Survey and inspection crews need a folding industrial quadcopter drone that goes to site in a van. One person must make it ready by hand, without tools. It lifts sensors, samplers and small cargo in rain and off rough ground, and films ahead with a stabilised camera.

Some things are already in service and can't change:

- The battery pack is 151 × 195 × 70 mm, 3.6 kg, 44.4 V and 533 Wh.
- Payload frames hang from two level round bars, 10 mm in diameter and 140 mm apart. Their bands need 3 mm of free space above the bars.

The maker is a small aircraft-equipment firm. It has machining, sheet cutting and bending, printing and electronics assembly. Its suppliers cover moulding, casting, composites, springs, motors, rubber and surface finishing.

| Need | Target or limit |
|---|---|
| Yearly volume | 300 |
| Payload | 10 kg |
| Empty mass with one pack | 11 kg |
| Take-off mass | at most 21 kg |
| Hover without payload, one pack | 27 min |
| Lift available at 21 kg | at least 1.7 times the weight |
| Packed, propellers fitted | at most 600 wide × 640 long × 480 mm high |
| Free height under the payload bars, on the ground | at least 280 mm |
| Camera at the nose | 0.6 kg, isolated from rotor vibration, changed by hand |
| Ground slope when standing | 15° |
| Protection | IP43, outdoor |
| Temperature | -10 to 50 °C |

**Design reasoning**

**Rotors for 21 kg**

At 21 kg each rotor holds 51.5 N. Ideal hover power falls as the discs grow, so I want the largest propeller that the packed size allows. Four discs of 711 mm cover 1.59 m² and need about 1.5 kW ideally. At an assumed 60 % overall efficiency that is 2.5 kW. Propellers of 610 mm would need 17 % more.

The rotors stand 530 mm from the centre and 749.5 mm from each other, which leaves 38 mm between tips.

I estimate 148 N and 4.9 N·m per rotor at 4,600 rpm, and 1.8 N·m in loaded hover at 2,800 rpm. A direct-drive outrunner rated at 2.5 N·m, with a 5 N·m peak, covers both without a reducer. Its shaft runs in two 10 × 22 × 6 bearings, 18 mm apart.

**Getting it into the box**

A rigid 711 mm propeller can't fit, so the blades fold. The arms can swing level or hang down. Neighbouring hinges are 328 mm apart and the outer arm is 298 mm long. A level arm would put its rotor 30 mm from the next hinge, and the motor's radius is 55 mm, so they collide. The arms therefore hang, with the motors 31 mm above the floor and the blades laid up beside them.

Legs long enough for the payload would make the packed height about 516 mm. They telescope by 100 mm instead, which takes out 96 mm. A battery on the roof would add 70 mm and cover the satellite receiver, so it lies in a bay under the body.

**An arm that folds but doesn't rattle**

Full thrust puts 148 N × 0.298 m = 44 N·m on the hinge. I set the proof load at 62 N·m. A side latch would leave the pin's play in the arm. A sleeve that slides over both hinge halves and screws on with M35 × 1.5 pulls their faces together.

The faces meet above a 6 mm pin. With about 21 mm between contact and pin, the pin sees 2.1 kN, or 37 MPa in double shear.

The arm is 28 × 1.2 mm aluminium tube. The inner stub is weakest where its bore opens to 26 mm: 148 N × 0.373 m over 553 mm³ gives 100 MPa. That end is 7075, and the outer tube is 6061. Two clamp collars, 44 mm apart, take the root moment into two 2 mm 7075 plates.

**Blades that find their own line**

Each blade turns on an 8 mm post, 40 mm from the rotor axis. Two disc springs press it with 300 N between PTFE washers, so it stays where it is put and still swings out in flight. A bridge ties the tops of both posts against an estimated 2.3 kN pull. The blade's eye has 12 × 9 mm of net section, which gives 21 MPa. The neck is estimated at 46 MPa. Both need a fatigue sum with their notches, for damp nylon at 50 °C, and then a spin test.

**Legs, payload and camera**

Each leg has two fixed and two sliding tubes, leaning out by 16°. If one leg takes the whole 206 N, the force across it is 57 N at 326 mm. That is 18.5 N·m on two 16 × 0.8 mm tubes, or 67 MPa, and about 79 MPa beside a pin hole.

A hand lever on an M4 bolt locks the slide. At 1 N·m it pulls about 1.25 kN. With friction of 0.16 on two sides, it holds about 400 N.

That depends on how hard the user turns it. So a sprung 3 mm pin in the lock clamp drops into a sliding tube at full travel, and holds the leg with the lever loose. Its knob is pulled to pack the leg. The 206 N put 198 N along the leg, which press on the edge of the pin's hole with 85 MPa. There the two sliding tubes also bend under 4.5 N·m, or about 21 MPa beside the hole.

The payload bars also tie the legs together, so the load bypasses the battery bay. At twice the payload's weight each bar carries 98 N at mid-span and sees 95 MPa. The bay floor lies 4 mm above them, but the notches in the bay's sides clear them by only 1 mm.

The camera sits on an outrigger, ahead of the body. It enters a three-notch bayonet, and a sprung pin locks it after 36° of turn. The two front gel mounts total 5 N/mm, which puts 0.6 kg at about 14 Hz. Loaded hover turns at 47 Hz, and hover without payload, the harder case, at about 33 Hz.

**Rain, heat and wiring**

Each speed controller sits in a closed room under its motor and is cooled through a soft pad and the metal cover. The shell draws air through a 0.3 mm mesh and a baffle, and a 40 mm fan blows it out of the belly. The motor windings run in moving air, because a shut motor would lose that cooling. Its 4 mm air slots would admit a 1 mm wire, so bands of steel mesh with 0.5 mm openings cover them, on the carrier and on the bell.

The arm leads run through the hinge. Their plug measures 17.6 mm across its corners and passes the 18 mm throat once the hinge pin is pressed out, so an arm comes off with its pod and leads. The main battery leads are twisted and run off the centre line to spare the compass.

**How 300 a year are made**

- **Moulded:** the shell halves are PC-ABS, because they need bosses, screw wells and sealed edges that a formed sheet doesn't give. The blades are glass-filled nylon, at 1,200 of each hand.
- **Milled or turned:** hinges, clamps, motor bases and hubs, mostly in 7075. Inside corners follow a cutter's radius.
- **Laser-cut:** frame and bay plates stay flat, and posts and screws join them.
- **Sawn:** the arm, leg and skid members are stock tube. The sliding ones are ground to 15.95 mm.
- **Bought:** motors' active parts, bearings, disc and wave springs, mesh, leg pins, fan, avionics, connectors and battery.

**Building and servicing**

Motors go into pods, pods onto arms, and the arms with their root clamps onto the lower plate. The upper plate closes the frame. The belly, bay and legs follow from below, then the flight controller, satellite receiver and lid from above. The payload bars slide in from the side, then the propellers go on, and the battery goes in last. In service the battery leaves by a rear gate with two thumb screws, after its plug is pulled and its two straps are opened.

**Check against the brief**

- **Volume, 300 a year:** met by the processes above.
- **Payload, 10 kg:** missed. The bars carry it, but the full load breaks the take-off limit.
- **Empty mass, 11 kg:** missed. The estimate is 12.3 kg, to be confirmed on the scales.
- **Take-off mass, 21 kg:** missed with full payload, at 22.3 kg. Until mass comes out, the payload, camera included, is 8.7 kg. Carbon tubes and plates would save about 0.6 kg, but the lower plate stays aluminium, because it cools the radio and the power module. That leaves 0.5 kg, which isn't enough alone. So the others go in, and the milled and turned parts must together lose another 0.8 kg, with the strength of all these worked out again.
- **Hover, 27 min:** missed at this mass. About 1.12 kW from 85 % of the pack gives 24 min, to be flown. At 11 kg the same sum gives 0.95 kW and 29 min. Those 2 min to spare hang on the assumed 60 % efficiency, so the lightened aircraft has to be flown too.
- **Lift, 1.7 times:** to be tested. The 150 A limit gives 6.7 kW, which scales to about 1.9 times at 21 kg.
- **Packed size:** met, at about 505 × 565 × 420 mm.
- **Height under the bars:** met, at 322 mm with the legs out.
- **Battery pack:** met. Its 151 × 70 mm pass between posts 154 mm apart and under screw heads at 73.8 mm.
- **Bar interface:** met for the 10 mm bars at 140 mm, with 4 mm free above, but missed at the bay's two sides. Their notches must grow from 12 to at least 16 mm to leave 3 mm, which isn't in the model yet.
- **Camera:** hand change met; isolation to be tested.
- **Slope, 15°:** met. With the centre of mass taken at arm height and 18 mm forward, it tips at about 22°.
- **IP43:** to be tested for the shell, the controller rooms, the motors, and the battery and plugs in their open bay. The mesh and the gap under the bell leave 0.5 mm at the motors, too little for a 1 mm wire. But mesh slows the air, so the windings' heat must be measured in loaded hover at 50 °C.
- **-10 to 50 °C:** to be tested, above all the controllers in loaded hover.
- **Setting up by hand:** met. Sleeves, levers, leg pins and blades need no tool.

A landing on one skid end needs a drop test, with the leg on its pin and the lever loose. Before that, the skid, sliding tubes and pin hole must be worked out for the landing force there: 206 N at rest already bends the skid to about 170 MPa.

You won't find the lighter parts or the larger notches in the model that follows yet. They hold up its release: without them it misses your limits for mass, payload, hover and the space above the bars.

design.py (build123d, millimetres) builds the pieces and their assembly, and ends with product, the parts list, where each made piece names the folder of its shop programs. Its other words: bodies: what moves as one, the first standing still; joins: how the copies of a body hold; joints: a tree, each at 0 in the pose drawn; flexible: thin and springy; stops: copies that meet at the end of a range; springs: their two ends; cables: drawn only; order: each copy with the way it comes from, and how far; show: about six seconds of the product at work; carries: the load of its use; yearly: how many are made in a year; spec: the ratings, loads, sizes and flows of such a product; drives: what moves each axis; tools: tool points with their payload; balances: it walks, flies, swims or balances; tolerances: datums, sizes and fits that matter, by piece. Part 1 of 4:

FILE: design.py
"""Folding industrial quadcopter, packed for transport: arms hanging, blades laid up, legs pushed in."""

import functools
import math

from build123d import *


# ---------------------------------------------------------------- main axes
ARM_Z = 390  # arm axes and shell seam above the floor, legs pushed in
ARM_ANGLES = (-45, 45, 135, -135)
HANDS = (-1, 1, -1, 1)  # +1 turns anticlockwise seen from above
MOTOR_R = 530
HINGE_R, HINGE_DROP, FOLD = 232, 6, 90
LEG_LEAN, LEG_TRAVEL, SKID_X = 16, 100, 207

# ---------------------------------------------------------------- fasteners
M3_CLEAR, M4_CLEAR, PIN_HOLE, SMALL_PIN_HOLE = 3.4, 4.5, 3.1, 2.6  # pin holes take the tip of an M3 or M2.5 screw
PITCH = {2.5: 0.45, 3: 0.5, 4: 0.7}
GLUE = 0.1  # play on the diameter of a bonded seat
LEAD_BUSH_D, PLUG_GRIP = 6.5, 0.04

# ---------------------------------------------------------------- shell, z from the arm axes
SHELL_X, SHELL_Y, CORNER_R, WALL = 121, 127, 138, 2
DRAFT, ARM_FACE_LEAN, COVER_LEAN, CORNER_ROUND, EDGE_ROUND, SEAM, SEAL_T = 2, 3, 9, 8, 4, 0.4, 1.2
CROWN_R, CROWN_Y = 1000, 15
ROOF = ((0, 27), (56, 27), (67, 31.5), (130, 23))  # centre panel, ridge, shoulder
BELLY_Z, BELLY_X, CHINE_Z = -55, 64, -21
GROMMET_HOLE, GROMMET_D = 34.2, 42  # the two halves squeeze a grommet of 35 onto the stub
COVER_SCREW_AT, COVER_BOSS_D, SHELL_BOSS_D, BOSS_SEAT, INSERT_D, INSERT_L = (107, 72), 7.8, 9, 3, 4, 5
VENT_W, VENT_H, VENT_Z, VENT_SCREW_X, VENT_SCREW_Z = 96, 32, -27, 54, -46
GRILLE_T, MESH_T, VENT_SLOTS, VENT_PITCH, BAFFLE_DEPTH, BAFFLE_BOSS = 1.5, 0.5, 7, 13, 7, 10
LEG_WINDOW = (96.8, 117.6, 66.2, 9.4)  # from x, to x, half length, corner
WINDOW_SEAL_T, WINDOW_SEAL_W, WINDOW_SEAL_AT = 2, 6, 18
LEAD_HOLES, LEAD_HOLE_D, LEAD_PANEL_T = ((-18, -18), (18, -18)), 8, 1.5
PAIR_HOLE_AT, PAIR_HOLE_D, GIMBAL_LEAD_AT = (-18, 18), 16, (46, -78)  # both battery leads share one hole
STATIC_AT, STATIC_D, STATIC_H = (-44, -36), 3, 8  # the barometer's port
FAN_Y, FAN_SIDE, FAN_T, FAN_PITCH, FAN_BORE, FAN_HUB, OUTLET_W, OUTLET_PITCH, OUTLET_SLOTS = 92, 40, 10, 32, 37.4, 21, 3.5, 5.5, 6

# ---------------------------------------------------------------- centre frame
PLATE_T, CLAMP_H, CLAMP_W, CLAMP_T = 2, 16, 45, 10
CLAMP_RS, CLAMP_BOLT_Y, CLAMP_WEB, CLAMP_RIB, CLAMP_TAP = (62, 106), 18.5, 2, 7, 14
PLATE_ARM_R, HATCH_D, BAY_CUT_R, PLATE_END, LEAD_HATCH_D, LIGHTENING_D = 112, 76, 53, 112, 40, 28
HANGER_R, HANGER_STEM_D, HANGER_D, HANGER_TAP = 57, 7, 11, 10
HANGERS = ((HANGER_R, 0), (0, HANGER_R), (-HANGER_R, 0), (0, -HANGER_R))
PDB_SIDE, PDB_CORNER, PDB_HOLE, PDB_LEAD_AT, BOARD_T, STANDOFF_H = 64, 5, 24, 8, 1.6, 10
PDB_LEAD_HOLE, XT60_AT, XT60_PITCH, XT60_HOLE = 4.4, 20.6, 7.2, 2.7
PDB_THROTTLE_AT, PDB_TRUNK_AT, PDB_BRANCH_AT = (27, 14), 15.5, 10.6  # plugs and the power module's leads
TRAY_Y, TRAY_T, TRAY_DAMPERS = -89, 1.5, ((-39, -105), (39, -105), (-14, -61), (14, -61))
DAMPER_D, DAMPER_H = 11, 8
IMU_X, GNSS_Y, GNSS_POST_H, RADIO_Y, PMU_Y, TAPE_T = 80, 86, 20, -88, 88, 2
UNIT_SCREW_X, UNIT_TAP, PAD_T, PAD_GAP = 21, 6, 2.5, 2  # every thermal pad is squeezed by a fifth
GNSS_POSTS = ((-20, 76), (20, 76), (0, 106))
SIGNAL_HOLES, SIGNAL_HOLE_D = ((-44, -89), (44, -89)), 12
COAX_HOLES, COAX_ADAPTERS = ((103, -20), (-103, 20)), ((76, -28), (-76, 28))

# ---------------------------------------------------------------- arm, x from the hinge pin
TUBE_D, TUBE_WALL = 28, 1.2
STUB_FROM = 56
TUBE_SEAT_D, DOWEL_D, DOWEL_L, DOWEL_AT, DOWEL_PRESS = 26, 3, 8, 12, 0.03  # a bored end, and the dowel that clocks it on its spigot
ARM_LEADS = ((4, 2.1, 3), (4, -2.1, 3), (2, 0, 6.2))  # diameter, y and z of plus, minus and throttle
SEALED_LEADS = ((4, 2.6, 3.4), (4, -2.6, 3.4), (2, 0, 8))  # the same in the two rubber plugs
PLUG_T, PLUG_OVER, LEAD_SQUEEZE = 5, 0.8, 0.125
HINGE_D, FORK_BACK, SLOT_BACK, HINGE_FACE, TONGUE_END, SPIGOT_L = 33, -42, -9.8, 8, 32, 32
THREAD_D, THREAD_PITCH, THREAD_FROM, THREAD_TO = 35, 1.5, -36, -24
SLOT_W, CHEEK_R, LUG_R, LUG_IN, LUG_OUT = 20, 7.8, 7, 5, 8.95
HINGE_PIN_D, HINGE_PIN_L, PIN_SEAT_D, BUSH_D, HINGE_BORE, FORK_THROAT = 6, 28, 8, 8, 22, 18  # the arm's XT60 plug passes
HINGE_PRESS, STOP_FLAT_L = 0.04, 4
SLEEVE_L, SLEEVE_D, GRIP_D, GRIP_FROM, GRIP_TO, SLEEVE_LIP, SLEEVE_THREAD_L = 76, 37.5, 42.5, 4, 23, 6, 15
FLUTES, FLUTE_D, FLUTE_DEPTH, SLEEVE_BACK = 10, 12, 1.6, 75
RING_CORD, RING_GROOVE_D, RING_GROOVE_W = 1.5, 30.5, 2

# ---------------------------------------------------------------- motor pod, from the rotor axis at the height of the arm axis
BASE_D, BASE_WALL, BASE_BOTTOM, BASE_TOP, DECK_T, BASE_TAP = 102, 2.5, -13.5, 5, 2, 7.5
NECK_D, NECK_END, NECK_ROOT, TUBE_END, NECK_SLOPE = 34, -117, -57, -76, -74
PINCH_XS, PINCH_Z, PINCH_R, PINCH_W, SLIT_W, LOCATOR_X = (-111.5, -95), -21.5, 5.5, 14, 3, -95
SLIT_END, LOCATOR_SEAT = -77, 16.7  # the slit runs past the tube's end, and drains it
LEAD_BORE, LEAD_BORE_Z = 14, -5
COVER_SCREWS, COVER_SCREW_R, COVER_LUG_R, POD_COVER_T, GASKET_T, GASKET_GAP = 6, 47, 4.2, 1.5, 1, 0.8
COVER_STOP_D = 5
LAMP_W, LAMP_H, LAMP_T = 14, 10, 3
ESC_D, ESC_HOLE_R, ESC_POST_D, ESC_ROW = 84, 36, 6, 14.5
ESC_PAD_AT, ESC_SIGNAL_AT, ESC_PHASE_X = (35.7, 5.2), (-34.5, 15), -17.5  # lands on the upper face, where the leads are soldered
ESC_COOLED_X, ESC_COOLED = -13, (32, 44)  # the pad under the bridge
MOTOR_SCREW_R, PILOT_D, PHASE_R, PHASE_ANGLES = 22, 28, 44.5, (-14, 0, 14)
PILOT_DEPTH, CUP_D, CUP_Z, PHASE_HOLE, PHASE_PANEL_T, PHASE_CLEAR = 1.7, 32, 2, 4, 1, 7
CARRIER_D, CARRIER_FLOOR, CROWN_FROM, CROWN_TOP, CROWN_WALL, VENTS, POST_W = 108, 6.5, 8, 12, 2, 12, 3
STATOR_D, STATOR_BORE, STATOR_Z, STACK, SLOTS, POLES, AIR_GAP = 100, 76, 18, 10, 36, 40, 0.5
BEARING_PRESS, SEAT_PRESS, SPACER_D, SPACER_BORE = 0.015, 0.006, 13, 10.2  # lower outer ring, inner rings (k5)
BEARING_SLIP, WAVE_OD, WAVE_ID, WAVE_T, WAVE_H = 0.015, 21.6, 17.8, 0.3, 1.2  # the upper outer ring floats on a wave washer, 2.06 free
BEARING, BEARING_ZS, SPOKE_W, SPOKE_TOP = (10, 22, 6, 13.8), (9, 27), 3, 17  # 6900: bore, outside, width, inner ring
BELL_D, BELL_SEAT_D, RING_FROM, BELL_FROM, BELL_TOP, LID_T = 110, 107, 12.5, 33, 43, 1.5
BELL_RIM_R, BELL_BOSS_R, BELL_BOSS_Z, BELL_RIBS, RIB_Z = 51.5, 17, 36, 6, 38.5
BELL_SLOT_Z, BELL_SLOT_H, BELL_SLOT_D, BELL_SLOT_R, BELL_SLOT_ARC = 36.5, 4, 20, 59.5, 9
MOTOR_MESH_T, MOTOR_MESH_H = 0.4, 6.5  # bands round the air slots of carrier and bell keep a 1 mm wire out
SHAFT_HEAD_D, SHAFT_HEAD_T, SHAFT_PRESS, SHAFT_TAP, PRESS_RING_T = 14, 2, 0.025, 10, 2

# ---------------------------------------------------------------- propeller, z from the top of the bell
PIVOT_R, PROP_R, PROP_PITCH = 40, 355.5, 203
HUB_T, HUB_R, HUB_SCREW_R, POST_R, POST_TOP, PIVOT_D, PILLAR_D = 4.5, 17, 12.5, 8, 13, 8, 6
BRIDGE_SOCKET, BLADE_BUSH_D = 1.5, 10
DISC_T, DISC_FREE, DISC_H = 0.6, 1.05, 0.825  # DIN 2093 B 16: two in series press with 300 N, and the blade turns at 0.3 N m
STOP_R, STOP_D, STOP_TOP, BLADE_FOLD, HUB_RECESS = 19, 4, 20, 97, 2.3
ROOT_R, ROOT_T, ROOT_NECK, ROOT_L, WASHER_T, BRIDGE_T, BRIDGE_W = 11, 9, 16, 42, 0.5, 3, 11
ROOT_SLOTS, ROOT_SLOT_W, ROOT_SLOT_DEPTH = (((6, -6.2), (31, -4)), ((9, 0), (39, 0)), ((6, 6.2), (29, 3.8))), 1.8, 5.5  # they core the root from below
# span from the pivot, leading edge, trailing edge, thickness, share of the screw pitch
BLADE_ROWS = ((13, 8, -8, 5.5, 0), (25, 12.5, -19, 5.8, 0.4), (40, 15.5, -35, 5.8, 0.75), (58, 18, -43, 5.4, 0.95), (80, 18.5, -42.5, 4.8, 1), (120, 18, -38, 4.1, 1), (180, 17, -31, 3.6, 1), (250, 15, -23, 2.8, 1), (PROP_R - PIVOT_R, 13, -15, 2, 1))
BLADE_CAMBER, BLADE_EDGE = 0.06, 0.8  # a rotor gives 53 N at 2800 rpm, and 148 N for 4.9 N m at 4600, where the neck bears 46 MPa and the eye 22 net
HUB_ANGLES = (97, 83, -83, -97)  # as stowed
BLADE_ANGLES = ((92, -97), (93, -96), (-93, 96), (-92, 97))

# ---------------------------------------------------------------- landing gear, z along the leg from the skid
LEG_D, LEG_WALL, FIXED_Y, SLIDE_Y = 16, 0.8, 55, 30
SLIDE_D = LEG_D - 0.05  # ground, to run in the bushes
SKID_D, SKID_WALL, SKID_L, CAP_D, CAP_L, CAP_END = 18, 1, 442, 27, 34, 4
TEE_D, TEE_W, TEE_TOP, TEE_FLOOR, TEE_SHOULDER = 22, 20, 34, 10.5, 13
CROSS_R, CROSS_T, CROSS_WAIST, CROSS_END, EAR_W, EAR_SCREW_Y, LEG_BUSH_D = 11, 11, 10, 72, 14, 68, 18
LOCK_AT, LOCK_WAIST, LOCK_SLIT_Y, LEVER_L, LEVER_H, LEVER_D, LEVER_LIFT, LEVER_EYE_D, LEVER_EYE_AT = 114, 18, 43, 14, 15, 11, 6, 5, 11
LATCH_D, LATCH_L, LATCH_PIN_D, LATCH_FACE, LATCH_BOSS_W = 6, 8, 3, 17, 16  # the sprung pin that holds a leg at full travel
RAIL_CLAMP_AT, RAIL_EAR_H, RAIL_EAR_FROM, RAIL_EAR_END, RAIL_EAR_W, RAIL_BORE = 217, 18, 64, 80, 12, 10.2
CRADLE_AT, CRADLE_H, CRADLE_W, CRADLE_END, CRADLE_GAP, CRADLE_SEAT, CRADLE_EAR, CRADLE_SCREW = 196, 20, 12, 26, 8, 19, -17, -13
CROSSHEAD_T, CROSSHEAD_ROOF, SOCKET_AT, SOCKET_DEPTH, SOCKET_W, SOCKET_Y, SOCKET_R = 9, 1, 343, 22, 21, 65, 8
SOCKET_SCREWS, SOCKET_POCKETS, SOCKET_POCKET_L, SOCKET_FLOOR, SOCKET_PIN_AT = ((-4, -40), (4, 0), (-4, 40)), (-20, 20), 29, 1.5, 12
ANTENNA_Y, ANTENNA_AT, ANTENNA_LEAN, ANTENNA_L = -20, 7, 36, 92
SMA_D, SMA_HOLE = 6.35, 6.5  # SMA bulkhead, 1/4-36

# ---------------------------------------------------------------- battery bay and outrigger, z from the floor
RAIL_D, RAIL_WALL, RAIL_Y, RAIL_Z, RAIL_L, RAIL_WAY, RAIL_CHAMFER = 10, 1.5, 70, 231, 304, 12, 0.6  # a payload's clamps pass between rail and floor
BAY_X, BAY_Y, BAY_FLOOR, BAY_TOP, BAY_POST, BAY_WALL_T, BAY_FRONT_T = 85, 104, 240, 318, 8, 1, 1.5
SIDE_SCREW_Z, FRONT_SCREW_Z = 24, 14  # from the middle of a post
BATTERY, STRAP_W, STRAP_T, STRAP_Y, BUFFER_T = (151, 195, 70), 20, 1.2, 36, 6
GATE_W, GATE_T, GATE_BUFFER_T = 16, 3, 10
STRUT_X, STRUT_T, STRUT_W, BOOM_END, BOOM_SCREWS = 60, 5, 10, -243, (-235, -192)
TIE_Y, TIE_W, LATTICE_YS, LATTICE_W = -208, 8, (-124, -141, -158), 3
FOOT_Y, FOOT_SCREW, BRACE_Z = -278, 4.5, 252
GIMBAL_DAMPERS = ((-43, FOOT_Y), (43, FOOT_Y), (-43, -128), (43, -128))
MOUNT_D, MOUNT_FLANGE_D, MOUNT_FLANGE_T, MOUNT_H, MOUNT_BORE, MOUNT_SCREW_R, MOUNT_FLUTES = 38, 43, 7, 25, 24, 16, 12
MOUNT_FLUTE_D, MOUNT_FLUTE_R, MOUNT_FLUTE_TOP = 6, 20.2, -11
MOUNT_MOUTH_D, CONTACT_SEAT_D, CONTACT_SEAT_Z = 28, 26, -14
BAYONET_D, BAYONET_LIP, BAYONET_W, NOTCH_W, GROOVE_W = 31.5, 2.5, 3, 6, 7
BAYONET_LUGS, BAYONET_ARC, BAYONET_TURN = (68.5, 178.5, 298.5), 16, 36  # uneven, so that a gimbal enters one way only
CATCH_R, CATCH_D, CATCH_ROOM_D, CATCH_ROOM_Z, CATCH_COLLAR_T, CATCH_STEM_D, CATCH_LIFT = 15.5, 3, 5, -11, 1.5, 3.7, 3.2  # the lock pin
CATCH_WIRE, CATCH_SPRING_D, CATCH_COILS, CATCH_SPRING_FREE, KNOB_H = 0.4, 4.6, 7, 15, 6.9  # 2.4 to 3.8 N
POWER_SOCKET_X, POWER_SOCKET_Y = -52, 100  # off the centre line, away from the compass

# ---------------------------------------------------------------- sizes that follow
SIN_LEG, COS_LEG = math.sin(math.radians(LEG_LEAN)), math.cos(math.radians(LEG_LEAN))
TAN_DRAFT = math.tan(math.radians(DRAFT))
SKID_Z = CAP_D / 2
FRAME_UNDER = -CLAMP_H - PLATE_T
LEG_TOP = (ARM_Z + FRAME_UNDER - SKID_Z) / COS_LEG
LEG_TOP_X = SKID_X - LEG_TOP * SIN_LEG
CROSSHEAD_AT = RAIL_CLAMP_AT + CROSS_T + 1 + LEG_TRAVEL
RAIL_AT = (RAIL_Z - SKID_Z) / COS_LEG - RAIL_CLAMP_AT
SPIGOT_D = TUBE_SEAT_D - GLUE
STUB_L = HINGE_R + FORK_BACK - STUB_FROM
ARM_TUBE_L = MOTOR_R + TUBE_END - HINGE_R - TONGUE_END
SLEEVE_FROM = TONGUE_END + SLEEVE_LIP - SLEEVE_L
SLEEVE_TURN = round(360 * (THREAD_TO - 1 - SLEEVE_FROM) / THREAD_PITCH)
CLAMP_R, CLAMP_PITCH = sum(CLAMP_RS) / 2, CLAMP_RS[1] - CLAMP_RS[0]
BELLY_SLOPE = math.atan2(CHINE_Z - BELLY_Z, SHELL_X - BELLY_X)
BLADE_Z = POST_TOP + WASHER_T + ROOT_T / 2
DISC_Z = BLADE_Z + ROOT_T / 2 + 2 * WASHER_T
BRIDGE_Z = DISC_Z + 2 * DISC_H
PIVOT_TOP = BRIDGE_Z + BRIDGE_SOCKET
COVER_TOP = BASE_BOTTOM - GASKET_GAP
ESC_Z = COVER_TOP + PAD_GAP
BAY_H = BAY_TOP - BAY_FLOOR - PLATE_T
BAY_MID = BAY_TOP - BAY_H / 2
BAY_CORNERS = [(sx * (BAY_X - BAY_POST / 2), sy * (BAY_Y - BAY_POST / 2)) for sy in (-1, 1) for sx in (-1, 1)]
DAMPER_PLATE_Z = BAY_FLOOR + PLATE_T + DAMPER_H
HANGER_FOOT = BAY_TOP + PLATE_T - ARM_Z
STOP_ANGLE = BLADE_FOLD + math.degrees(math.asin((ROOT_R + STOP_D / 2) / STOP_R))
LOW = (Align.CENTER, Align.CENTER, Align.MIN)
CUT = Mode.SUBTRACT


def polar(r, angle):
    return r * math.cos(math.radians(angle)), r * math.sin(math.radians(angle))


def ring_of(r, count, start=0):
    return [polar(r, start + 360 * i / count) for i in range(count)]


def four(x, y):
    return [(x, y), (-x, y), (-x, -y), (x, -y)]


def mirrored(half):
    """The whole of an outline that is symmetric about the y axis."""
    return [*half, *[(-x, y) for x, y in reversed(half) if x]]


def outline(points, plane=Plane.XY, radius=0):
    with BuildSketch(plane) as shape:
        Polygon(*points, align=None)
        if radius:
            fillet(shape.vertices(), radius)
    return shape.sketch


def blended(sketch, radius):
    """The sketch with a cutter's radius in each hollow corner of its rim."""
    face = sketch.faces()[0]
    hollow = [v for v in face.outer_wire().vertices() if sum(face.is_inside(Vector(v) + Vector(*polar(0.05, a))) for a in range(7, 360, 20)) > 10]
    return face.fillet_2d(radius, hollow)


def rounds(d, z0, z1, spots=((0, 0),), mode=Mode.ADD, plane=Plane.XY):
    """Bosses, or with mode CUT holes, square to a plane."""
    with Locations(*[plane.location * Pos(x, y, z0) for x, y in spots]):
        Cylinder(d / 2, z1 - z0, align=LOW, mode=mode)


def cones(d0, d1, z0, z1, spots=((0, 0),), mode=Mode.ADD, plane=Plane.XY):
    with Locations(*[plane.location * Pos(x, y, z0) for x, y in spots]):
        Cone(d0 / 2, d1 / 2, z1 - z0, align=LOW, mode=mode)


def block(x0, x1, y0, y1, z0, z1, mode=Mode.ADD):
    with Locations(((x0 + x1) / 2, (y0 + y1) / 2, (z0 + z1) / 2)):
        Box(x1 - x0, y1 - y0, z1 - z0, mode=mode)


ALONG_X = Plane.YZ  # u is y, v is z
ALONG_Y = Plane(origin=(0, 0, 0), x_dir=(0, 0, 1), z_dir=(0, 1, 0))  # u is z, v is x


# ================================================================ shell
def octagon(x, y, r):
    side = r * math.sqrt(2)
    return mirrored([(side - y, -y), (x, x - side), (x, side - x), (side - y, y)])


def tub(z0, z1, inset, lean):
    """The plan of the shell, drawn in from the seam: nose, tail and sides by lean, the arm faces by their own."""
    with BuildPart() as body:
        rims = []
        for z in (z0, z1):
            flat, corner = (inset + abs(z) * math.tan(math.radians(angle)) for angle in (lean, ARM_FACE_LEAN))
            rims.append(outline(octagon(SHELL_X - flat, SHELL_Y - flat, CORNER_R - corner), Plane.XY.offset(z)))
        loft(rims, ruled=True)
        fillet([e for e in body.edges() if e.bounding_box().size.Z > 1], CORNER_ROUND - inset)
    return body.part


@functools.cache
def cover_body(inset):
    with BuildPart() as body:
        with BuildSketch(Plane.XZ.offset(-CROWN_Y)) as roof:
            Polygon(*mirrored([(ROOF[-1][0], -30), *[(x, z - inset) for x, z in ROOF[:0:-1]]]), align=None)
            fillet(roof.vertices().filter_by(lambda v: abs(abs(v.X) - ROOF[1][0]) < 1), 10 + inset)
            fillet(roof.vertices().filter_by(lambda v: abs(abs(v.X) - ROOF[2][0]) < 1), 10 - inset)
    crown = Axis((0, CROWN_Y, -CROWN_R), (1, 0, 0))
    with BuildPart() as body:
        revolve(roof.sketch.rotate(crown, -10), crown, 20)
        add(tub(SEAM if not inset else 0, 36, inset, COVER_LEAN), mode=Mode.INTERSECT)
        top = [f for f in body.faces() if f.normal_at().Z > 0.7]
        rim = [e for f in top for e in f.edges() if sum(e.is_same(o) for g in top for o in g.edges()) == 1]
        fillet(rim, EDGE_ROUND - inset)
    return body.part


@functools.cache
def shell_body(inset):
    with BuildPart() as body:
        with BuildSketch(Plane.XZ) as keel:
            x, z = BELLY_X - inset * math.tan(BELLY_SLOPE / 2), BELLY_Z + inset
            Polygon(*mirrored([(x, z), (x + 70, z + 70 * math.tan(BELLY_SLOPE)), (x + 70, 5)]), align=None)
            fillet(keel.vertices().group_by(Axis.Y)[0], CORNER_ROUND - inset)
        extrude(amount=SHELL_Y + 5, both=True)
        add(tub(-SEAM if not inset else 0, BELLY_Z - 5, inset, DRAFT), mode=Mode.INTERSECT)
        under = [f for f in body.faces() if f.normal_at().Z < -0.7]
        rim = [e for f in under for e in f.edges() if sum(e.is_same(o) for g in under for o in g.edges()) == 1]
        fillet(rim, EDGE_ROUND - 1 - inset)
    return body.part


def arm_holes():
    with BuildPart() as holes:
        for angle in ARM_ANGLES:
            rounds(GROMMET_HOLE, CORNER_R - 8, CORNER_R + 2, plane=Plane(origin=(0, 0, 0), z_dir=(*polar(1, angle), 0)))
    return holes.part


def cover_bosses():
    with BuildPart() as cores:
        rounds(INSERT_D, SEAM, SEAM + INSERT_L + 1, four(*COVER_SCREW_AT))
        cones(INSERT_D, INSERT_D - 0.5, SEAM + INSERT_L + 1, 28, four(*COVER_SCREW_AT))
        add(cover_body(WALL), mode=Mode.INTERSECT)
    with BuildPart() as bosses:
        cones(COVER_BOSS_D - 0.6, COVER_BOSS_D, SEAM, 28, four(*COVER_SCREW_AT))
        add(cover_body(WALL / 2), mode=Mode.INTERSECT)
        add(cores.part, mode=CUT)
    return bosses.part


def make_top_cover():
    with BuildPart() as cover:
        add(cover_body(0))
        add(cover_body(WALL), mode=CUT)
        add(cover_bosses())
        add(arm_holes(), mode=CUT)
    return cover.part


NOSE = Plane(origin=(0, -SHELL_Y, 0), x_dir=(1, 0, 0), z_dir=(0, -1, -TAN_DRAFT))  # outer face of the nose, v is up
VENT_SCREWS = [(x, VENT_SCREW_Z) for x in (-VENT_SCREW_X, VENT_SCREW_X)]


def shell_bosses():
    with BuildPart() as bosses:
        cones(SHELL_BOSS_D + 0.8, SHELL_BOSS_D, -36, 0, four(*COVER_SCREW_AT))
        cones(HANGER_D + 0.4, HANGER_D - 0.6, BELLY_Z, FRAME_UNDER, HANGERS)
        add(shell_body(WALL / 2), mode=Mode.INTERSECT)
        rounds(SHELL_BOSS_D, 0, SEAM, four(*COVER_SCREW_AT))
    return bosses.part


FAN_SCREWS = [(s * FAN_PITCH / 2, FAN_Y + s * FAN_PITCH / 2) for s in (-1, 1)]


def shell_openings():
    """What opens toward the underside: screw wells, leg windows, the air outlet, hanger and lead holes."""
    with BuildPart() as holes:
        cones(7, 6.2, -40, -BOSS_SEAT, four(*COVER_SCREW_AT))
        rounds(M3_CLEAR, -BOSS_SEAT, SEAM, four(*COVER_SCREW_AT))
        cones(HANGER_STEM_D + 1.1, HANGER_STEM_D + 0.3, BELLY_Z - 1, FRAME_UNDER, HANGERS)
        for d, spots in ((LEAD_HOLE_D, [*LEAD_HOLES, GIMBAL_LEAD_AT]), (PAIR_HOLE_D, [PAIR_HOLE_AT])):
            rounds(d, BELLY_Z - 1, BELLY_Z + WALL, spots)
            cones(d + 8, d + 7, BELLY_Z, BELLY_Z + WALL - LEAD_PANEL_T, spots)
        for d, spots in ((STATIC_D, [STATIC_AT]), (M3_CLEAR, FAN_SCREWS)):
            rounds(d, BELLY_Z - 1, BELLY_Z + WALL, spots)
        with BuildSketch(Plane.XY.offset(BELLY_Z)):
            for i in range(OUTLET_SLOTS):
                x = (i - (OUTLET_SLOTS - 1) / 2) * OUTLET_PITCH
                with Locations((x, FAN_Y)):
                    SlotOverall(round(math.sqrt(FAN_BORE**2 - 4 * x**2)) - 1, OUTLET_W, rotation=90)
        extrude(amount=WALL)
        x0, x1, y, corner = LEG_WINDOW
        with BuildSketch(Plane.XY.offset(-42)):
            with Locations(((x0 + x1) / 2, 0), (-(x0 + x1) / 2, 0)):
                RectangleRounded(x1 - x0 + 1, 2 * y + 1, corner)
        extrude(amount=24, taper=1)
    return holes.part


def vent_opening():
    with BuildPart() as window:
        with BuildSketch(NOSE.offset(-WALL)):
            with Locations((0, VENT_Z)):
                RectangleRounded(VENT_W - 4, VENT_H - 4, 1.5)
        extrude(amount=WALL + 1, taper=-45)
        rounds(M3_CLEAR, -WALL, 1, VENT_SCREWS, plane=NOSE)
    return window.part


def make_lower_shell():
    with BuildPart() as shell:
        add(shell_body(0))
        add(shell_body(WALL), mode=CUT)
        add(shell_bosses())
        add(shell_openings(), mode=CUT)
        add(vent_opening(), mode=CUT)
        add(arm_holes(), mode=CUT)
    return shell.part


def seal_strip(side):
    """The foam on the seam between two arms: along a side, or across nose or tail."""
    with BuildSketch() as strip:
        add(outline(octagon(SHELL_X, SHELL_Y, CORNER_R), radius=CORNER_ROUND))
        add(outline(octagon(SHELL_X - WALL, SHELL_Y - WALL, CORNER_R - WALL), radius=CORNER_ROUND - WALL), mode=CUT)
        tip, far = GROMMET_HOLE / 2 * math.sqrt(2), 2 * SHELL_Y
        wedge = [(tip, 0), (tip + far, -far), (tip + far, far)]
        Polygon(*(wedge if side else [(-y, x) for x, y in wedge]), align=None, mode=Mode.INTERSECT)
    with BuildPart() as seal:
        extrude(strip.sketch, SEAL_T, dir=(0, 0, 1))
    return seal.part


def make_side_seal():  # closed-cell foam, squeezed by a third
    return seal_strip(True)


def make_end_seal():
    return seal_strip(False)


VENT_FRAME = (2 * VENT_SCREW_X + 9, VENT_H + 10, VENT_Z - 2)  # width, height and middle of grille, mesh and baffle


def vent_sheet(thickness, slots):
    with BuildPart() as sheet:
        with BuildSketch():
            with Locations((0, VENT_FRAME[2])):
                RectangleRounded(*VENT_FRAME[:2], 3)
            with Locations(*VENT_SCREWS):
                Circle(M3_CLEAR / 2, mode=CUT)
            if slots:
                with Locations((0, VENT_Z)), GridLocations(VENT_PITCH, 0, VENT_SLOTS, 1):
                    RectangleRounded(VENT_PITCH - 5, VENT_H - 7, 1.5, mode=CUT)
        extrude(amount=thickness)
    return sheet.part


def make_vent_grille():
    return vent_sheet(GRILLE_T, True)


def make_vent_mesh():
    return vent_sheet(MESH_T, False)


def make_outlet_mesh():
    with BuildPart() as mesh:
        with BuildSketch():
            with Locations((0, FAN_Y)):
                RectangleRounded(FAN_SIDE, FAN_SIDE, 3)
            with Locations(*FAN_SCREWS):
                Circle(M3_CLEAR / 2, mode=CUT)
        extrude(amount=MESH_T)
    return mesh.part


def make_vent_baffle():  # rain falls out of the air, which turns up and leaves at the top
    with BuildPart() as baffle:
        with BuildSketch():
            with Locations((0, VENT_FRAME[2])):
                RectangleRounded(*VENT_FRAME[:2], 3)
        extrude(amount=-1.5)
        block(-VENT_W / 2 - 1, VENT_W / 2 + 1, VENT_Z - VENT_H / 2 - 1, VENT_Z + VENT_H / 2 + 1, -BAFFLE_DEPTH, 0)
        rounds(7.4, -BAFFLE_BOSS, 0, VENT_SCREWS)
        block(-VENT_W / 2 + 0.5, VENT_W / 2 - 0.5, VENT_Z - VENT_H / 2 + 0.5, VENT_Z + VENT_H / 2 - 0.5, 1.5 - BAFFLE_DEPTH, 0, CUT)
        with Locations((0, VENT_Z + VENT_H / 2 - 4, -BAFFLE_DEPTH)), GridLocations(23, 0, 4, 1):
            Box(20, 6, 4, mode=CUT)
        rounds(2.3, -BAFFLE_BOSS, 0, VENT_SCREWS, CUT)
    return baffle.part


# ================================================================ centre frame
CLAMP_BOLTS = [tuple(Vector(r, y).rotate(Axis.Z, a))[:2] for a in ARM_ANGLES for r in CLAMP_RS for y in (-CLAMP_BOLT_Y, CLAMP_BOLT_Y)]
PDB_LEAD_R = PDB_LEAD_AT * math.sqrt(2)
PDB_POSTS = ring_of(PDB_HOLE * math.sqrt(2), 4)
LEG_SCREWS = [(s * (LEG_TOP_X + x), s * y) for s in (1, -1) for x, y in SOCKET_SCREWS]
UNIT_FEET = [(-UNIT_SCREW_X, 0), (UNIT_SCREW_X, 0)]
UNIT_SCREWS = [(x, y) for y in (RADIO_Y, PMU_Y) for x, _ in UNIT_FEET]


def make_lower_plate():
    with BuildPart() as plate:
        with BuildSketch():
            add(outline(octagon(PLATE_END, PLATE_END, PLATE_ARM_R + 3), radius=6))
            Circle(LEAD_HATCH_D / 2, mode=CUT)
            with PolarLocations(CLAMP_R, 4, 45):
                Circle(LIGHTENING_D / 2, mode=CUT)
            for d, spots in ((M3_CLEAR, [*CLAMP_BOLTS, *PDB_POSTS, *TRAY_DAMPERS, *GNSS_POSTS, *UNIT_SCREWS]), (M4_CLEAR, [*HANGERS, *LEG_SCREWS]), (SIGNAL_HOLE_D, SIGNAL_HOLES), (LEAD_BUSH_D, COAX_HOLES), (SMA_HOLE, COAX_ADAPTERS)):
                with Locations(*spots):
                    Circle(d / 2, mode=CUT)
        extrude(amount=PLATE_T)
    return plate.part


def make_upper_plate():
    half = CLAMP_W / 2 + 1
    with BuildPart() as plate:
        with BuildSketch() as cross:
            for angle in ARM_ANGLES[:2]:
                RectangleRounded(2 * PLATE_ARM_R, 2 * half, 5, rotation=angle)
            Rectangle(2 * BAY_CUT_R, 2 * (BAY_CUT_R - half * math.sqrt(2)) + 4)
            Rectangle(2 * (BAY_CUT_R - half * math.sqrt(2)) + 4, 2 * BAY_CUT_R)
            add(blended(cross.sketch, 8), mode=Mode.REPLACE)
            Circle(HATCH_D / 2, mode=CUT)
            with Locations(*CLAMP_BOLTS):
                Circle(M3_CLEAR / 2, mode=CUT)
        extrude(amount=PLATE_T)
    return plate.part


CLAMP_HOLES = four(CLAMP_PITCH / 2, CLAMP_BOLT_Y)


def make_root_clamp():  # two slit collars; their webs carry the arm's moment into both plates; the upper screws draw them shut
    half = (CLAMP_PITCH + CLAMP_T) / 2
    with BuildPart() as clamp:
        with BuildSketch() as window:
            Rectangle(CLAMP_PITCH - CLAMP_T, CLAMP_W - 2 * CLAMP_WEB)
            with Locations((0, -TUBE_D / 2 - 0.5)):  # rib for the locating screw
                Rectangle(CLAMP_RIB, CLAMP_W, align=(Align.CENTER, Align.MAX), mode=CUT)
            fillet(window.vertices().filter_by(lambda v: abs(v.Y) > TUBE_D / 2 + 1), 4.2)
        block(-half, half, -CLAMP_W / 2, CLAMP_W / 2, -CLAMP_H, CLAMP_H)
        extrude(window.sketch, CLAMP_H, both=True, mode=CUT)
        block(-half, half, 0, CLAMP_W, -SLIT_W / 2, SLIT_W / 2, CUT)
        rounds(TUBE_D, -half, half, mode=CUT, plane=ALONG_X)
        cones(TUBE_D, TUBE_D + 1, half - 0.5, half, mode=CUT, plane=ALONG_X)
        rounds(M3_CLEAR, CLAMP_TAP - CLAMP_H, CLAMP_H, CLAMP_HOLES, CUT)
        rounds(3, -CLAMP_H, CLAMP_TAP - CLAMP_H, CLAMP_HOLES, CUT)
        rounds(3, -CLAMP_W, 0, mode=CUT, plane=ALONG_Y)
    return clamp.part


def make_avionics_tray():
    with BuildPart() as tray:
        with BuildSketch():
            add(outline(mirrored([(45, -112), (45, -95), (34, -84), (34, -69), (19, -54)]), radius=4))
            with Locations(*TRAY_DAMPERS):
                Circle(M3_CLEAR / 2, mode=CUT)
        extrude(amount=TRAY_T)
    return tray.part


def make_receiver_bracket():
    with BuildPart() as bracket:
        with BuildSketch():
            with Locations((0, GNSS_Y)):
                Circle(28)
            with Locations(*GNSS_POSTS):
                Circle(M3_CLEAR / 2, mode=CUT)
        extrude(amount=TRAY_T)
    return bracket.part


def hanger_profile():
    stem, top = HANGER_STEM_D / 2, FRAME_UNDER - HANGER_FOOT
    return [(0, 0), (HANGER_D / 2 - 0.5, 0), (HANGER_D / 2, 0.5), (HANGER_D / 2, BELLY_Z - HANGER_FOOT), (stem, BELLY_Z - HANGER_FOOT), (stem, top - 0.5), (stem - 0.5, top), (0, top)]


def make_bay_hanger():  # its collar carries the lower shell
    top = FRAME_UNDER - HANGER_FOOT
    with BuildPart() as hanger:
        revolve(outline(hanger_profile(), Plane.XZ), Axis.Z)
        tapped(4, 0, HANGER_TAP)
        tapped(4, top, -HANGER_TAP)
    return hanger.part


def tapped(d, mouth, depth, spots=((0, 0),), plane=Plane.XY):
    """Blind threads, with three pitches of core hole beyond them; depth is negative against the plane's normal."""
    end, spare = mouth + depth, math.copysign(3 * PITCH[d], depth)
    rounds(d, min(mouth, end), max(mouth, end), spots, CUT, plane)
    rounds(d - PITCH[d], min(end, end + spare), max(end, end + spare), spots, CUT, plane)


def make_power_board():
    with BuildPart() as board:
        with BuildSketch() as shape:
            Rectangle(PDB_SIDE, PDB_SIDE)
            chamfer(shape.vertices(), PDB_CORNER)
            with Locations(*four(PDB_HOLE, PDB_HOLE)):
                Circle(1.6, mode=CUT)
            with PolarLocations(PDB_LEAD_R, 4):
                Circle(PDB_LEAD_HOLE / 2, mode=CUT)
            with PolarLocations(XT60_AT, 4), GridLocations(0, XT60_PITCH, 1, 2):
                Circle(XT60_HOLE / 2, mode=CUT)
        extrude(amount=BOARD_T)
    return board.part


# ================================================================ arm
def tube(d, wall, length):
    with BuildPart() as length_of_tube:
        rounds(d, 0, length)
        rounds(d - 2 * wall, 0, length, mode=CUT)
    return length_of_tube.part


TUBE_SEAT_L = SPIGOT_L + 1
STUB_PIN_AT = CLAMP_R - STUB_FROM
LOCATOR_AT = ARM_TUBE_L + LOCATOR_X - TUBE_END
LEG_PINS = (SOCKET_AT + SOCKET_PIN_AT - TEE_TOP, RAIL_CLAMP_AT + CROSS_T / 2 - TEE_TOP)


def make_arm_stub():
    with BuildPart() as stub:
        add(tube(TUBE_D, TUBE_WALL, STUB_L))
        rounds(TUBE_SEAT_D, STUB_L - TUBE_SEAT_L, STUB_L, mode=CUT)
        rounds(PIN_HOLE, -TUBE_D, 0, [(STUB_PIN_AT, 0)], CUT, ALONG_Y)
        rounds(PIN_HOLE, 0, TUBE_D, [(0, STUB_L - DOWEL_AT)], CUT, ALONG_X)
    return stub.part


def make_arm_tube():
    with BuildPart() as arm:
        add(tube(TUBE_D, TUBE_WALL, ARM_TUBE_L))
        rounds(TUBE_SEAT_D, 0, TUBE_SEAT_L, mode=CUT)
        rounds(SMALL_PIN_HOLE, -TUBE_D, 0, [(0, LOCATOR_AT)], CUT, ALONG_X)
        rounds(PIN_HOLE, 0, TUBE_D, [(0, DOWEL_AT)], CUT, ALONG_X)
    return arm.part


def rubber_plug(bore, off_centre):
    """Grips the three leads of an arm, and shuts the bore round them."""
    with BuildPart() as plug:
        with BuildSketch():
            Circle((bore + PLUG_OVER) / 2)
            for d, y, z in SEALED_LEADS:
                with Locations((off_centre - z, y)):
                    Circle(d * (1 - LEAD_SQUEEZE) / 2, mode=CUT)
        extrude(amount=PLUG_T)
    return plug.part


def make_lead_plug():  # in the stub; a knife cut to each hole lets it go round the finished leads, and isn't drawn
    return rubber_plug(TUBE_D - 2 * TUBE_WALL, 0)


def make_pod_plug():  # at the foot of the neck, where it can be drawn out to free the leads
    return rubber_plug(LEAD_BORE, -LEAD_BORE_Z)


def fork_profile():
    """Outside as (radius, x), from the spigot to the nose."""
    r, s, t, end = HINGE_D / 2, SPIGOT_D / 2, THREAD_D / 2, FORK_BACK - SPIGOT_L
    return [(s - 0.6, end), (s, end + 1), (s, FORK_BACK), (r - 1, FORK_BACK), (r, FORK_BACK + 1), (r, THREAD_FROM - 1), (t, THREAD_FROM), (t, THREAD_TO - 1), (r, THREAD_TO), (r, HINGE_FACE - 0.5), (r - 0.5, HINGE_FACE)]


def fork_bore():
    end = FORK_BACK - SPIGOT_L
    return [(HINGE_BORE / 2 + 0.5, end), (HINGE_BORE / 2, end + 0.5), (HINGE_BORE / 2, SLOT_BACK - 6), (FORK_THROAT / 2, SLOT_BACK - 3), (FORK_THROAT / 2, HINGE_FACE)]


def about_x(profile):
    return outline([(x, r) for r, x in profile])


def make_hinge_fork():
    with BuildPart() as fork:
        revolve(about_x([*fork_profile(), *fork_bore()[::-1]]), Axis.X)
        with BuildSketch(ALONG_X.offset(SLOT_BACK)):  # the upturned U that takes the tongue
            Circle(SLOT_W / 2)
            Rectangle(SLOT_W, HINGE_D, align=(Align.CENTER, Align.MAX))
        extrude(amount=HINGE_D, mode=CUT)
        with BuildSketch(Plane.XZ):  # the cheeks are rounded for the tongue's shoulder to swing past
            with Locations((0, -HINGE_DROP)):
                Rectangle(20, 20, align=(Align.MIN, Align.MAX))
                Circle(CHEEK_R, mode=CUT)
        extrude(amount=HINGE_D, both=True, mode=CUT)
        rounds(HINGE_PIN_D - HINGE_PRESS, -HINGE_D, HINGE_D, [(-HINGE_DROP, 0)], CUT, ALONG_Y)
        rounds(PIN_SEAT_D, HINGE_PIN_L / 2, HINGE_D, [(-HINGE_DROP, 0)], CUT, ALONG_Y)
        rounds(DOWEL_D - DOWEL_PRESS, -HINGE_D, 0, [(FORK_BACK - DOWEL_AT, 0)], CUT)
    return fork.part


def tongue_profile():
    r, s, end = HINGE_D / 2, SPIGOT_D / 2, TONGUE_END + SPIGOT_L
    return [(r, -LUG_R), (r, TONGUE_END - 0.5), (r - 0.5, TONGUE_END), (s, TONGUE_END), (s, end - 1), (s - 0.6, end)]


def tongue_bore():
    end = TONGUE_END + SPIGOT_L
    return [(HINGE_BORE / 2 + 0.5, end), (HINGE_BORE / 2, end - 0.5), (HINGE_BORE / 2, HINGE_FACE + 4), (0, HINGE_FACE + 4)]


def make_hinge_tongue():
    with BuildPart() as tongue:
        revolve(about_x([(0, -LUG_R), *tongue_profile(), *tongue_bore()]), Axis.X)
        block(-LUG_R, HINGE_FACE, -HINGE_D, HINGE_D, -HINGE_D, HINGE_D, CUT)
        for y in (LUG_IN, -LUG_OUT):
            with BuildSketch(Plane.XZ.offset(-y)):
                with Locations((0, -HINGE_DROP)):
                    Circle(LUG_R)
                    Rectangle(HINGE_FACE, 2 * LUG_R, align=(Align.MIN, Align.CENTER))
                    Circle(BUSH_D / 2, mode=CUT)
            extrude(amount=LUG_IN - LUG_OUT)
        cones(BUSH_D, BUSH_D + 1, LUG_OUT - 0.5, LUG_OUT, [(-HINGE_DROP, 0)], CUT, ALONG_Y)
        cones(BUSH_D + 1, BUSH_D, -LUG_OUT, 0.5 - LUG_OUT, [(-HINGE_DROP, 0)], CUT, ALONG_Y)
        block(HINGE_FACE, HINGE_FACE + STOP_FLAT_L, -HINGE_D, HINGE_D, -HINGE_D, SLOT_BACK - HINGE_DROP, CUT)  # the hanging arm rests on this flat
        with BuildSketch(ALONG_X.offset(HINGE_FACE)):  # way for the leads, between the lugs
            SlotOverall(SLOT_W, 2 * LUG_IN, rotation=90)
        extrude(amount=5, mode=CUT)
        rounds(DOWEL_D - DOWEL_PRESS, -HINGE_D, 0, [(TONGUE_END + DOWEL_AT, 0)], CUT)
    return tongue.part


def sleeve_profile():
    r, g = SLEEVE_D / 2, GRIP_D / 2
    return [(r, 0), (r + 0.5, 0.5), (r + 0.5, GRIP_FROM - 2), (g, GRIP_FROM), (g, GRIP_TO - 2.5), (r, GRIP_TO), (r, SLEEVE_L - 1), (r - 1, SLEEVE_L)]


def sleeve_bore(thread_r):
    r, lip = HINGE_D / 2 + 0.05, TUBE_D / 2 + 0.15
    return [(THREAD_D / 2 + 0.3, 0), (thread_r, THREAD_D / 2 + 0.3 - thread_r), (thread_r, SLEEVE_THREAD_L + 4), (r, SLEEVE_THREAD_L + 4.5), (r, SLEEVE_L - SLEEVE_LIP), (lip, SLEEVE_L - SLEEVE_LIP), (lip, SLEEVE_L)]


RING_AT = SLEEVE_L - SLEEVE_LIP / 2
FLUTE_R = (GRIP_D + FLUTE_D) / 2 - FLUTE_DEPTH


def make_lock_sleeve():  # screws onto the fork, M35 x 1.5; its lip draws the tongue against the fork's nose
    with BuildPart() as sleeve:
        revolve(outline([*sleeve_profile(), *sleeve_bore(THREAD_D / 2)[::-1]], Plane.XZ), Axis.Z)
        rounds(RING_GROOVE_D, RING_AT - RING_GROOVE_W / 2, RING_AT + RING_GROOVE_W / 2, mode=CUT)
        rounds(FLUTE_D, 0, GRIP_TO, ring_of(FLUTE_R, FLUTES), CUT)
    return sleeve.part


# ================================================================ motor pod
COVER_HOLES = ring_of(COVER_SCREW_R, COVER_SCREWS, 30)
ESC_HOLES = ring_of(ESC_HOLE_R, 4, 45)
MOTOR_HOLES = ring_of(MOTOR_SCREW_R, 4, 45)
PHASE_HOLES = [polar(PHASE_R, a) for a in PHASE_ANGLES]
HUB_HOLES = ring_of(HUB_SCREW_R, 4, 45)


def base_room(wall):
    """The room inside the base, round the lugs of the cover screws."""
    with BuildSketch() as room:
        Circle(BASE_D / 2 - wall)
        with Locations(*COVER_HOLES):
            Circle(COVER_LUG_R, mode=CUT)
        fillet(room.vertices().filter_by(lambda v: abs(v.Y) > 1), 3.2)
    return room.sketch

def make_motor_base():
    r = NECK_D / 2
    with BuildPart() as base:
        with BuildSketch(Plane.XY.offset(BASE_BOTTOM)) as plan:
            Circle(BASE_D / 2)
            Rectangle(-NECK_ROOT, NECK_D, align=(Align.MAX, Align.CENTER))
            add(blended(plan.sketch, 6.2), mode=Mode.REPLACE)
        extrude(amount=BASE_TOP - BASE_BOTTOM)
        with BuildPart() as neck:
            with BuildSketch(ALONG_X.offset(NECK_END)) as end:
                Circle(r)
                Rectangle(PINCH_W, PINCH_R - PINCH_Z, align=(Align.CENTER, Align.MAX))
                fillet(end.vertices().filter_by(lambda v: -r < v.Y < -1), 6.2)
            extrude(amount=NECK_ROOT - NECK_END)
            with BuildSketch(Plane.XZ) as side:
                Polygon((NECK_END, -r), (NECK_ROOT, -r), (NECK_ROOT, BASE_TOP), (NECK_SLOPE, r), (NECK_SLOPE, r + 1), (NECK_END, r + 1), align=None)
                with Locations(*[(x, PINCH_Z) for x in PINCH_XS]):
                    Circle(PINCH_R)
                    Rectangle(2 * PINCH_R, -PINCH_Z, align=(Align.CENTER, Align.MIN))
                fillet(side.vertices().filter_by(lambda v: abs(v.Y + r) < 0.01 and NECK_END + 1 < v.X < NECK_ROOT - 1), 2.6)
            extrude(amount=NECK_D, both=True, mode=Mode.INTERSECT)
        extrude(base_room(BASE_WALL).moved(Pos(0, 0, BASE_BOTTOM)), BASE_TOP - DECK_T - BASE_BOTTOM, dir=(0, 0, 1), mode=CUT)
        rounds(ESC_POST_D, ESC_Z + BOARD_T, BASE_TOP - DECK_T, ESC_HOLES)
        tapped(3, ESC_Z + BOARD_T, BASE_TAP, ESC_HOLES)
        rounds(COVER_STOP_D, COVER_TOP, BASE_BOTTOM, COVER_HOLES)  # the cover seats on these, and squeezes its gasket by a fifth
        tapped(3, COVER_TOP, BASE_TAP, COVER_HOLES)
        block(BASE_D / 2 - 6, BASE_D, -LAMP_W / 2, LAMP_W / 2, BASE_BOTTOM, BASE_BOTTOM + LAMP_H, CUT)
        rounds(CUP_D, CUP_Z, BASE_TOP)  # the pilot is blind: rain that falls through the motor stays out
        rounds(PILOT_D, BASE_TOP - PILOT_DEPTH, BASE_TOP, mode=CUT)
        for d, spots in ((M4_CLEAR, MOTOR_HOLES), (PHASE_HOLE, PHASE_HOLES)):
            rounds(d, BASE_TOP - DECK_T, BASE_TOP, spots, CUT)
        rounds(PHASE_CLEAR, BASE_TOP - DECK_T, BASE_TOP - PHASE_PANEL_T, PHASE_HOLES, CUT)
        rounds(TUBE_D, NECK_END, TUBE_END, mode=CUT, plane=ALONG_X)
        cones(TUBE_D + 1, TUBE_D, NECK_END, NECK_END + 0.5, mode=CUT, plane=ALONG_X)
        rounds(LEAD_BORE, TUBE_END, -BASE_D / 2 + 6, [(0, LEAD_BORE_Z)], CUT, ALONG_X)
        with BuildSketch(Plane.XY.offset(-TUBE_D / 2 + 1)):
            with Locations((NECK_END, 0)):
                SlotCenterToCenter(2 * (SLIT_END - NECK_END), SLIT_W)
        extrude(amount=PINCH_Z, mode=CUT)
        pinch = [(PINCH_Z, x) for x in PINCH_XS]
        rounds(M3_CLEAR, 0, PINCH_W, pinch, CUT, ALONG_Y)
        rounds(3, -PINCH_W, 0, pinch, CUT, ALONG_Y)
        rounds(5, LOCATOR_SEAT, r + 1, [(LOCATOR_X, 0)], CUT)
        rounds(2.5, 0, r, [(LOCATOR_X, 0)], CUT)
    return base.part


def make_pod_cover():
    with BuildPart() as cover:
        rounds(BASE_D, 0, POD_COVER_T)
        rounds(M3_CLEAR, 0, POD_COVER_T, COVER_HOLES, CUT)
    return cover.part


def make_pod_gasket():
    with BuildPart() as gasket:
        rounds(BASE_D, 0, GASKET_T)
        extrude(base_room(3), GASKET_T, dir=(0, 0, 1), mode=CUT)
        rounds(COVER_STOP_D + 0.4, 0, GASKET_T, COVER_HOLES, CUT)
    return gasket.part


def make_lamp_window():
    with BuildPart() as window:
        rounds(BASE_D, 0, LAMP_H - 0.1)
        block(BASE_D / 2 - LAMP_T, BASE_D, 0.1 - LAMP_W / 2, LAMP_W / 2 - 0.1, 0, LAMP_H, Mode.INTERSECT)
    return window.part


def make_speed_controller():
    with BuildPart() as board:
        rounds(ESC_D, 0, BOARD_T)
        rounds(3.2, 0, BOARD_T, ESC_HOLES, CUT)
    return board.part


CARRIER_HUB_R, CARRIER_SHOULDER_R = PILOT_D / 2 - 0.02, STATOR_BORE / 2 + 1.5
CARRIER_FROM, CARRIER_TOP = BASE_TOP - 1.5, BEARING_ZS[1] + BEARING[2]


def carrier_profile():
    seat, hub, rim = STATOR_BORE / 2 - 0.03, CARRIER_HUB_R, CARRIER_D / 2
    return [(hub - 0.4, CARRIER_FROM), (hub, CARRIER_FROM + 0.4), (hub, BASE_TOP), (rim - 0.5, BASE_TOP), (rim, BASE_TOP + 0.5), (rim, CROWN_TOP), (CARRIER_SHOULDER_R, CROWN_TOP), (CARRIER_SHOULDER_R, STATOR_Z), (seat, STATOR_Z), (seat, STATOR_Z + STACK - 0.4), (seat - 0.4, STATOR_Z + STACK), (hub, STATOR_Z + STACK), (hub, CARRIER_TOP)]


def carrier_bore():
    r, slip, web, floor = (BEARING[1] - BEARING_PRESS) / 2, (BEARING[1] + BEARING_SLIP) / 2, BEARING[1] / 2 - 1.5, BEARING_ZS[1] - WAVE_H
    return [(r + 0.5, CARRIER_FROM), (r, CARRIER_FROM + 0.5), (r, BEARING_ZS[0] + BEARING[2]), (web, BEARING_ZS[0] + BEARING[2]), (web, floor), (slip, floor), (slip, CARRIER_TOP - 0.5), (slip + 0.5, CARRIER_TOP)]


def make_stator_carrier():
    inside = STATOR_BORE / 2 - 1.5
    with BuildPart() as carrier:
        revolve(outline([*carrier_profile(), *carrier_bore()[::-1]], Plane.XZ), Axis.Z)
        with BuildSketch(Plane.XY.offset(CARRIER_FLOOR)):  # air gathers under the windings
            Circle(CARRIER_D / 2 - CROWN_WALL)
            Circle(CARRIER_SHOULDER_R, mode=CUT)
        extrude(amount=CROWN_TOP, mode=CUT)
        with BuildSketch(Plane.XY.offset(CROWN_FROM)):  # and enters between the posts
            Circle(CARRIER_D)
            Circle(CARRIER_D / 2 - CROWN_WALL - 1, mode=CUT)
            with PolarLocations(CARRIER_D / 2, VENTS):
                Rectangle(10, POST_W, mode=CUT)
        extrude(amount=CROWN_TOP, mode=CUT)
        with BuildSketch(Plane.XY.offset(SPOKE_TOP)):
            Circle(inside)
            Circle(CARRIER_HUB_R, mode=CUT)
        extrude(amount=CARRIER_TOP, mode=CUT)
        with BuildSketch() as windows:
            Circle(inside)
            Circle(CARRIER_HUB_R + 0.5, mode=CUT)
            with PolarLocations(MOTOR_SCREW_R, 4, 45):
                Rectangle(2 * inside, SPOKE_W, mode=CUT)
                with Locations((-5, 0)):
                    SlotCenterToCenter(10, 8, mode=CUT)
            fillet(windows.vertices().filter_by(lambda v: abs(math.hypot(v.X, v.Y) - math.hypot(MOTOR_SCREW_R, 4)) > 0.1), 4.2)
        extrude(amount=SPOKE_TOP, mode=CUT)
        rounds(4, 0, SPOKE_TOP, MOTOR_HOLES, CUT)
        rounds(PHASE_CLEAR, 0, CROWN_TOP, PHASE_HOLES, CUT)
    return carrier.part


TOOTH_W, YOKE_R, SHOE_R = 3, STATOR_BORE / 2 + 3, STATOR_D / 2 - 1.3


@functools.cache
def make_stator_core():
    with BuildPart() as core:
        with BuildSketch():
            Circle(STATOR_D / 2)
            Circle(SHOE_R, mode=CUT)
            with PolarLocations(STATOR_D / 2, SLOTS, 180 / SLOTS):
                Rectangle(6, 1.8, mode=CUT)
            Circle(YOKE_R)
            with PolarLocations((YOKE_R + SHOE_R) / 2, SLOTS):
                Rectangle(SHOE_R - YOKE_R + 1, TOOTH_W)
            Circle(STATOR_BORE / 2, mode=CUT)
        extrude(amount=STACK)
    return core.part


def make_stator_winding():
    with BuildPart() as coil:
        with BuildSketch(ALONG_X.offset(YOKE_R + 0.3)):
            with Locations((0, STACK / 2)):
                RectangleRounded(6.8, STACK + 6, 2.5)
                Rectangle(TOOTH_W, STACK, mode=CUT)
        extrude(amount=SHOE_R - YOKE_R - 0.7)
    with BuildPart() as winding:
        with BuildSketch(Plane.XY.offset(-3.5)):  # the links from coil to coil
            Circle(PHASE_R + 1.5)
            Circle(PHASE_R - 1.5, mode=CUT)
        extrude(amount=1.5)
        with PolarLocations(0, SLOTS):
            add(coil.part)
    return winding.part


def make_magnet_ring():
    with BuildPart() as ring:
        with BuildSketch(Plane.XY.offset(STATOR_Z - 0.5)):
            Circle(BELL_SEAT_D / 2 + 0.5)
            Circle(STATOR_D / 2 + AIR_GAP, mode=CUT)
            with PolarLocations(STATOR_D / 2, POLES):
                Rectangle(12, 1.2, mode=CUT)
        extrude(amount=STACK + 1)
        with BuildSketch(Plane.XY.offset(RING_FROM)):
            Circle(BELL_D / 2)
            Circle(BELL_SEAT_D / 2, mode=CUT)
        extrude(amount=BELL_FROM - RING_FROM)
    return ring.part


BELL_SPIGOT_Z = BELL_FROM - 3.5


def bell_profile():
    r, seat = BELL_D / 2, BELL_SEAT_D / 2 - 0.03
    return [(seat - 0.4, BELL_SPIGOT_Z), (seat, BELL_SPIGOT_Z + 0.4), (seat, BELL_FROM), (r, BELL_FROM), (r, BELL_TOP - 0.8), (r - 3, BELL_TOP)]


def make_rotor_bell():
    bore, under = BEARING[0] / 2, BELL_TOP - LID_T
    with BuildPart() as bell:
        inside = [(bore + 0.4, BELL_TOP), (bore, BELL_TOP - 0.4), (bore, CARRIER_TOP), (BEARING[3] / 2, CARRIER_TOP), (BEARING[3] / 2, BELL_BOSS_Z), (BELL_BOSS_R, BELL_BOSS_Z), (BELL_BOSS_R, RIB_Z), (BELL_RIM_R, RIB_Z), (BELL_RIM_R, BELL_SPIGOT_Z)]
        revolve(outline([*bell_profile(), *inside], Plane.XZ), Axis.Z)
        with BuildSketch(Plane.XY.offset(RIB_Z)) as pockets:  # the ribs between the pockets fan the air outward
            Circle(BELL_RIM_R)
            Circle(BELL_BOSS_R, mode=CUT)
            with PolarLocations(BELL_RIM_R, BELL_RIBS):
                Rectangle(2 * BELL_RIM_R, 2, mode=CUT)
            fillet(pockets.vertices(), 5.2)
        extrude(amount=under - RIB_Z, mode=CUT)
        with BuildSketch() as slot:
            with BuildLine(mode=Mode.PRIVATE) as way:
                CenterArc((0, 0), BELL_SLOT_R, 180 / VENTS - BELL_SLOT_ARC / 2, BELL_SLOT_ARC)
            SlotArc(way.wire(), BELL_SLOT_D)
        for i in range(VENTS):
            extrude(slot.sketch.moved(Pos(0, 0, BELL_SLOT_Z) * Rot(0, 0, 360 * i / VENTS)), BELL_SLOT_H, dir=(0, 0, 1), mode=CUT)
        rounds(3, BELL_BOSS_Z, BELL_TOP, HUB_HOLES, CUT)
    return bell.part


SHAFT_FROM = BEARING_ZS[0] + 0.4


def shaft_profile(stock=0):
    """stock: left on the seats for grinding."""
    seat, press, head, top = (BEARING[0] + SEAT_PRESS) / 2 + stock, (BEARING[0] + SHAFT_PRESS) / 2 + stock, SHAFT_HEAD_D / 2 - 0.02, BELL_TOP + SHAFT_HEAD_T
    return [(BEARING[0] / 2 - 0.5, SHAFT_FROM), (seat, SHAFT_FROM + 1), (seat, CARRIER_TOP + 0.5), (press, CARRIER_TOP + 1), (press, BELL_TOP), (head, BELL_TOP), (head, top - 0.4), (head - 0.4, top)]


def make_rotor_shaft():
    with BuildPart() as shaft:
        revolve(outline([(0, SHAFT_FROM), *shaft_profile(), (0, BELL_TOP + SHAFT_HEAD_T)], Plane.XZ), Axis.Z)
        tapped(4, SHAFT_FROM, SHAFT_TAP)
    return shaft.part


SPACER_L = BEARING_ZS[1] - BEARING_ZS[0] - BEARING[2]


def make_bearing_spacer():  # takes the shaft screw's pull from inner ring to inner ring, past the balls
    with BuildPart() as spacer:
        rounds(SPACER_D, 0, SPACER_L)
        rounds(SPACER_BORE, 0, SPACER_L, mode=CUT)
    return spacer.part


def make_press_ring():  # clamps inner rings, spacer and bell against the shaft's head
    with BuildPart() as ring:
        rounds(BEARING[3], 0, PRESS_RING_T)
        rounds(M4_CLEAR, 0, PRESS_RING_T, mode=CUT)
    return ring.part


# ================================================================ propeller
PIVOTS = [(PIVOT_R, 0), (-PIVOT_R, 0)]
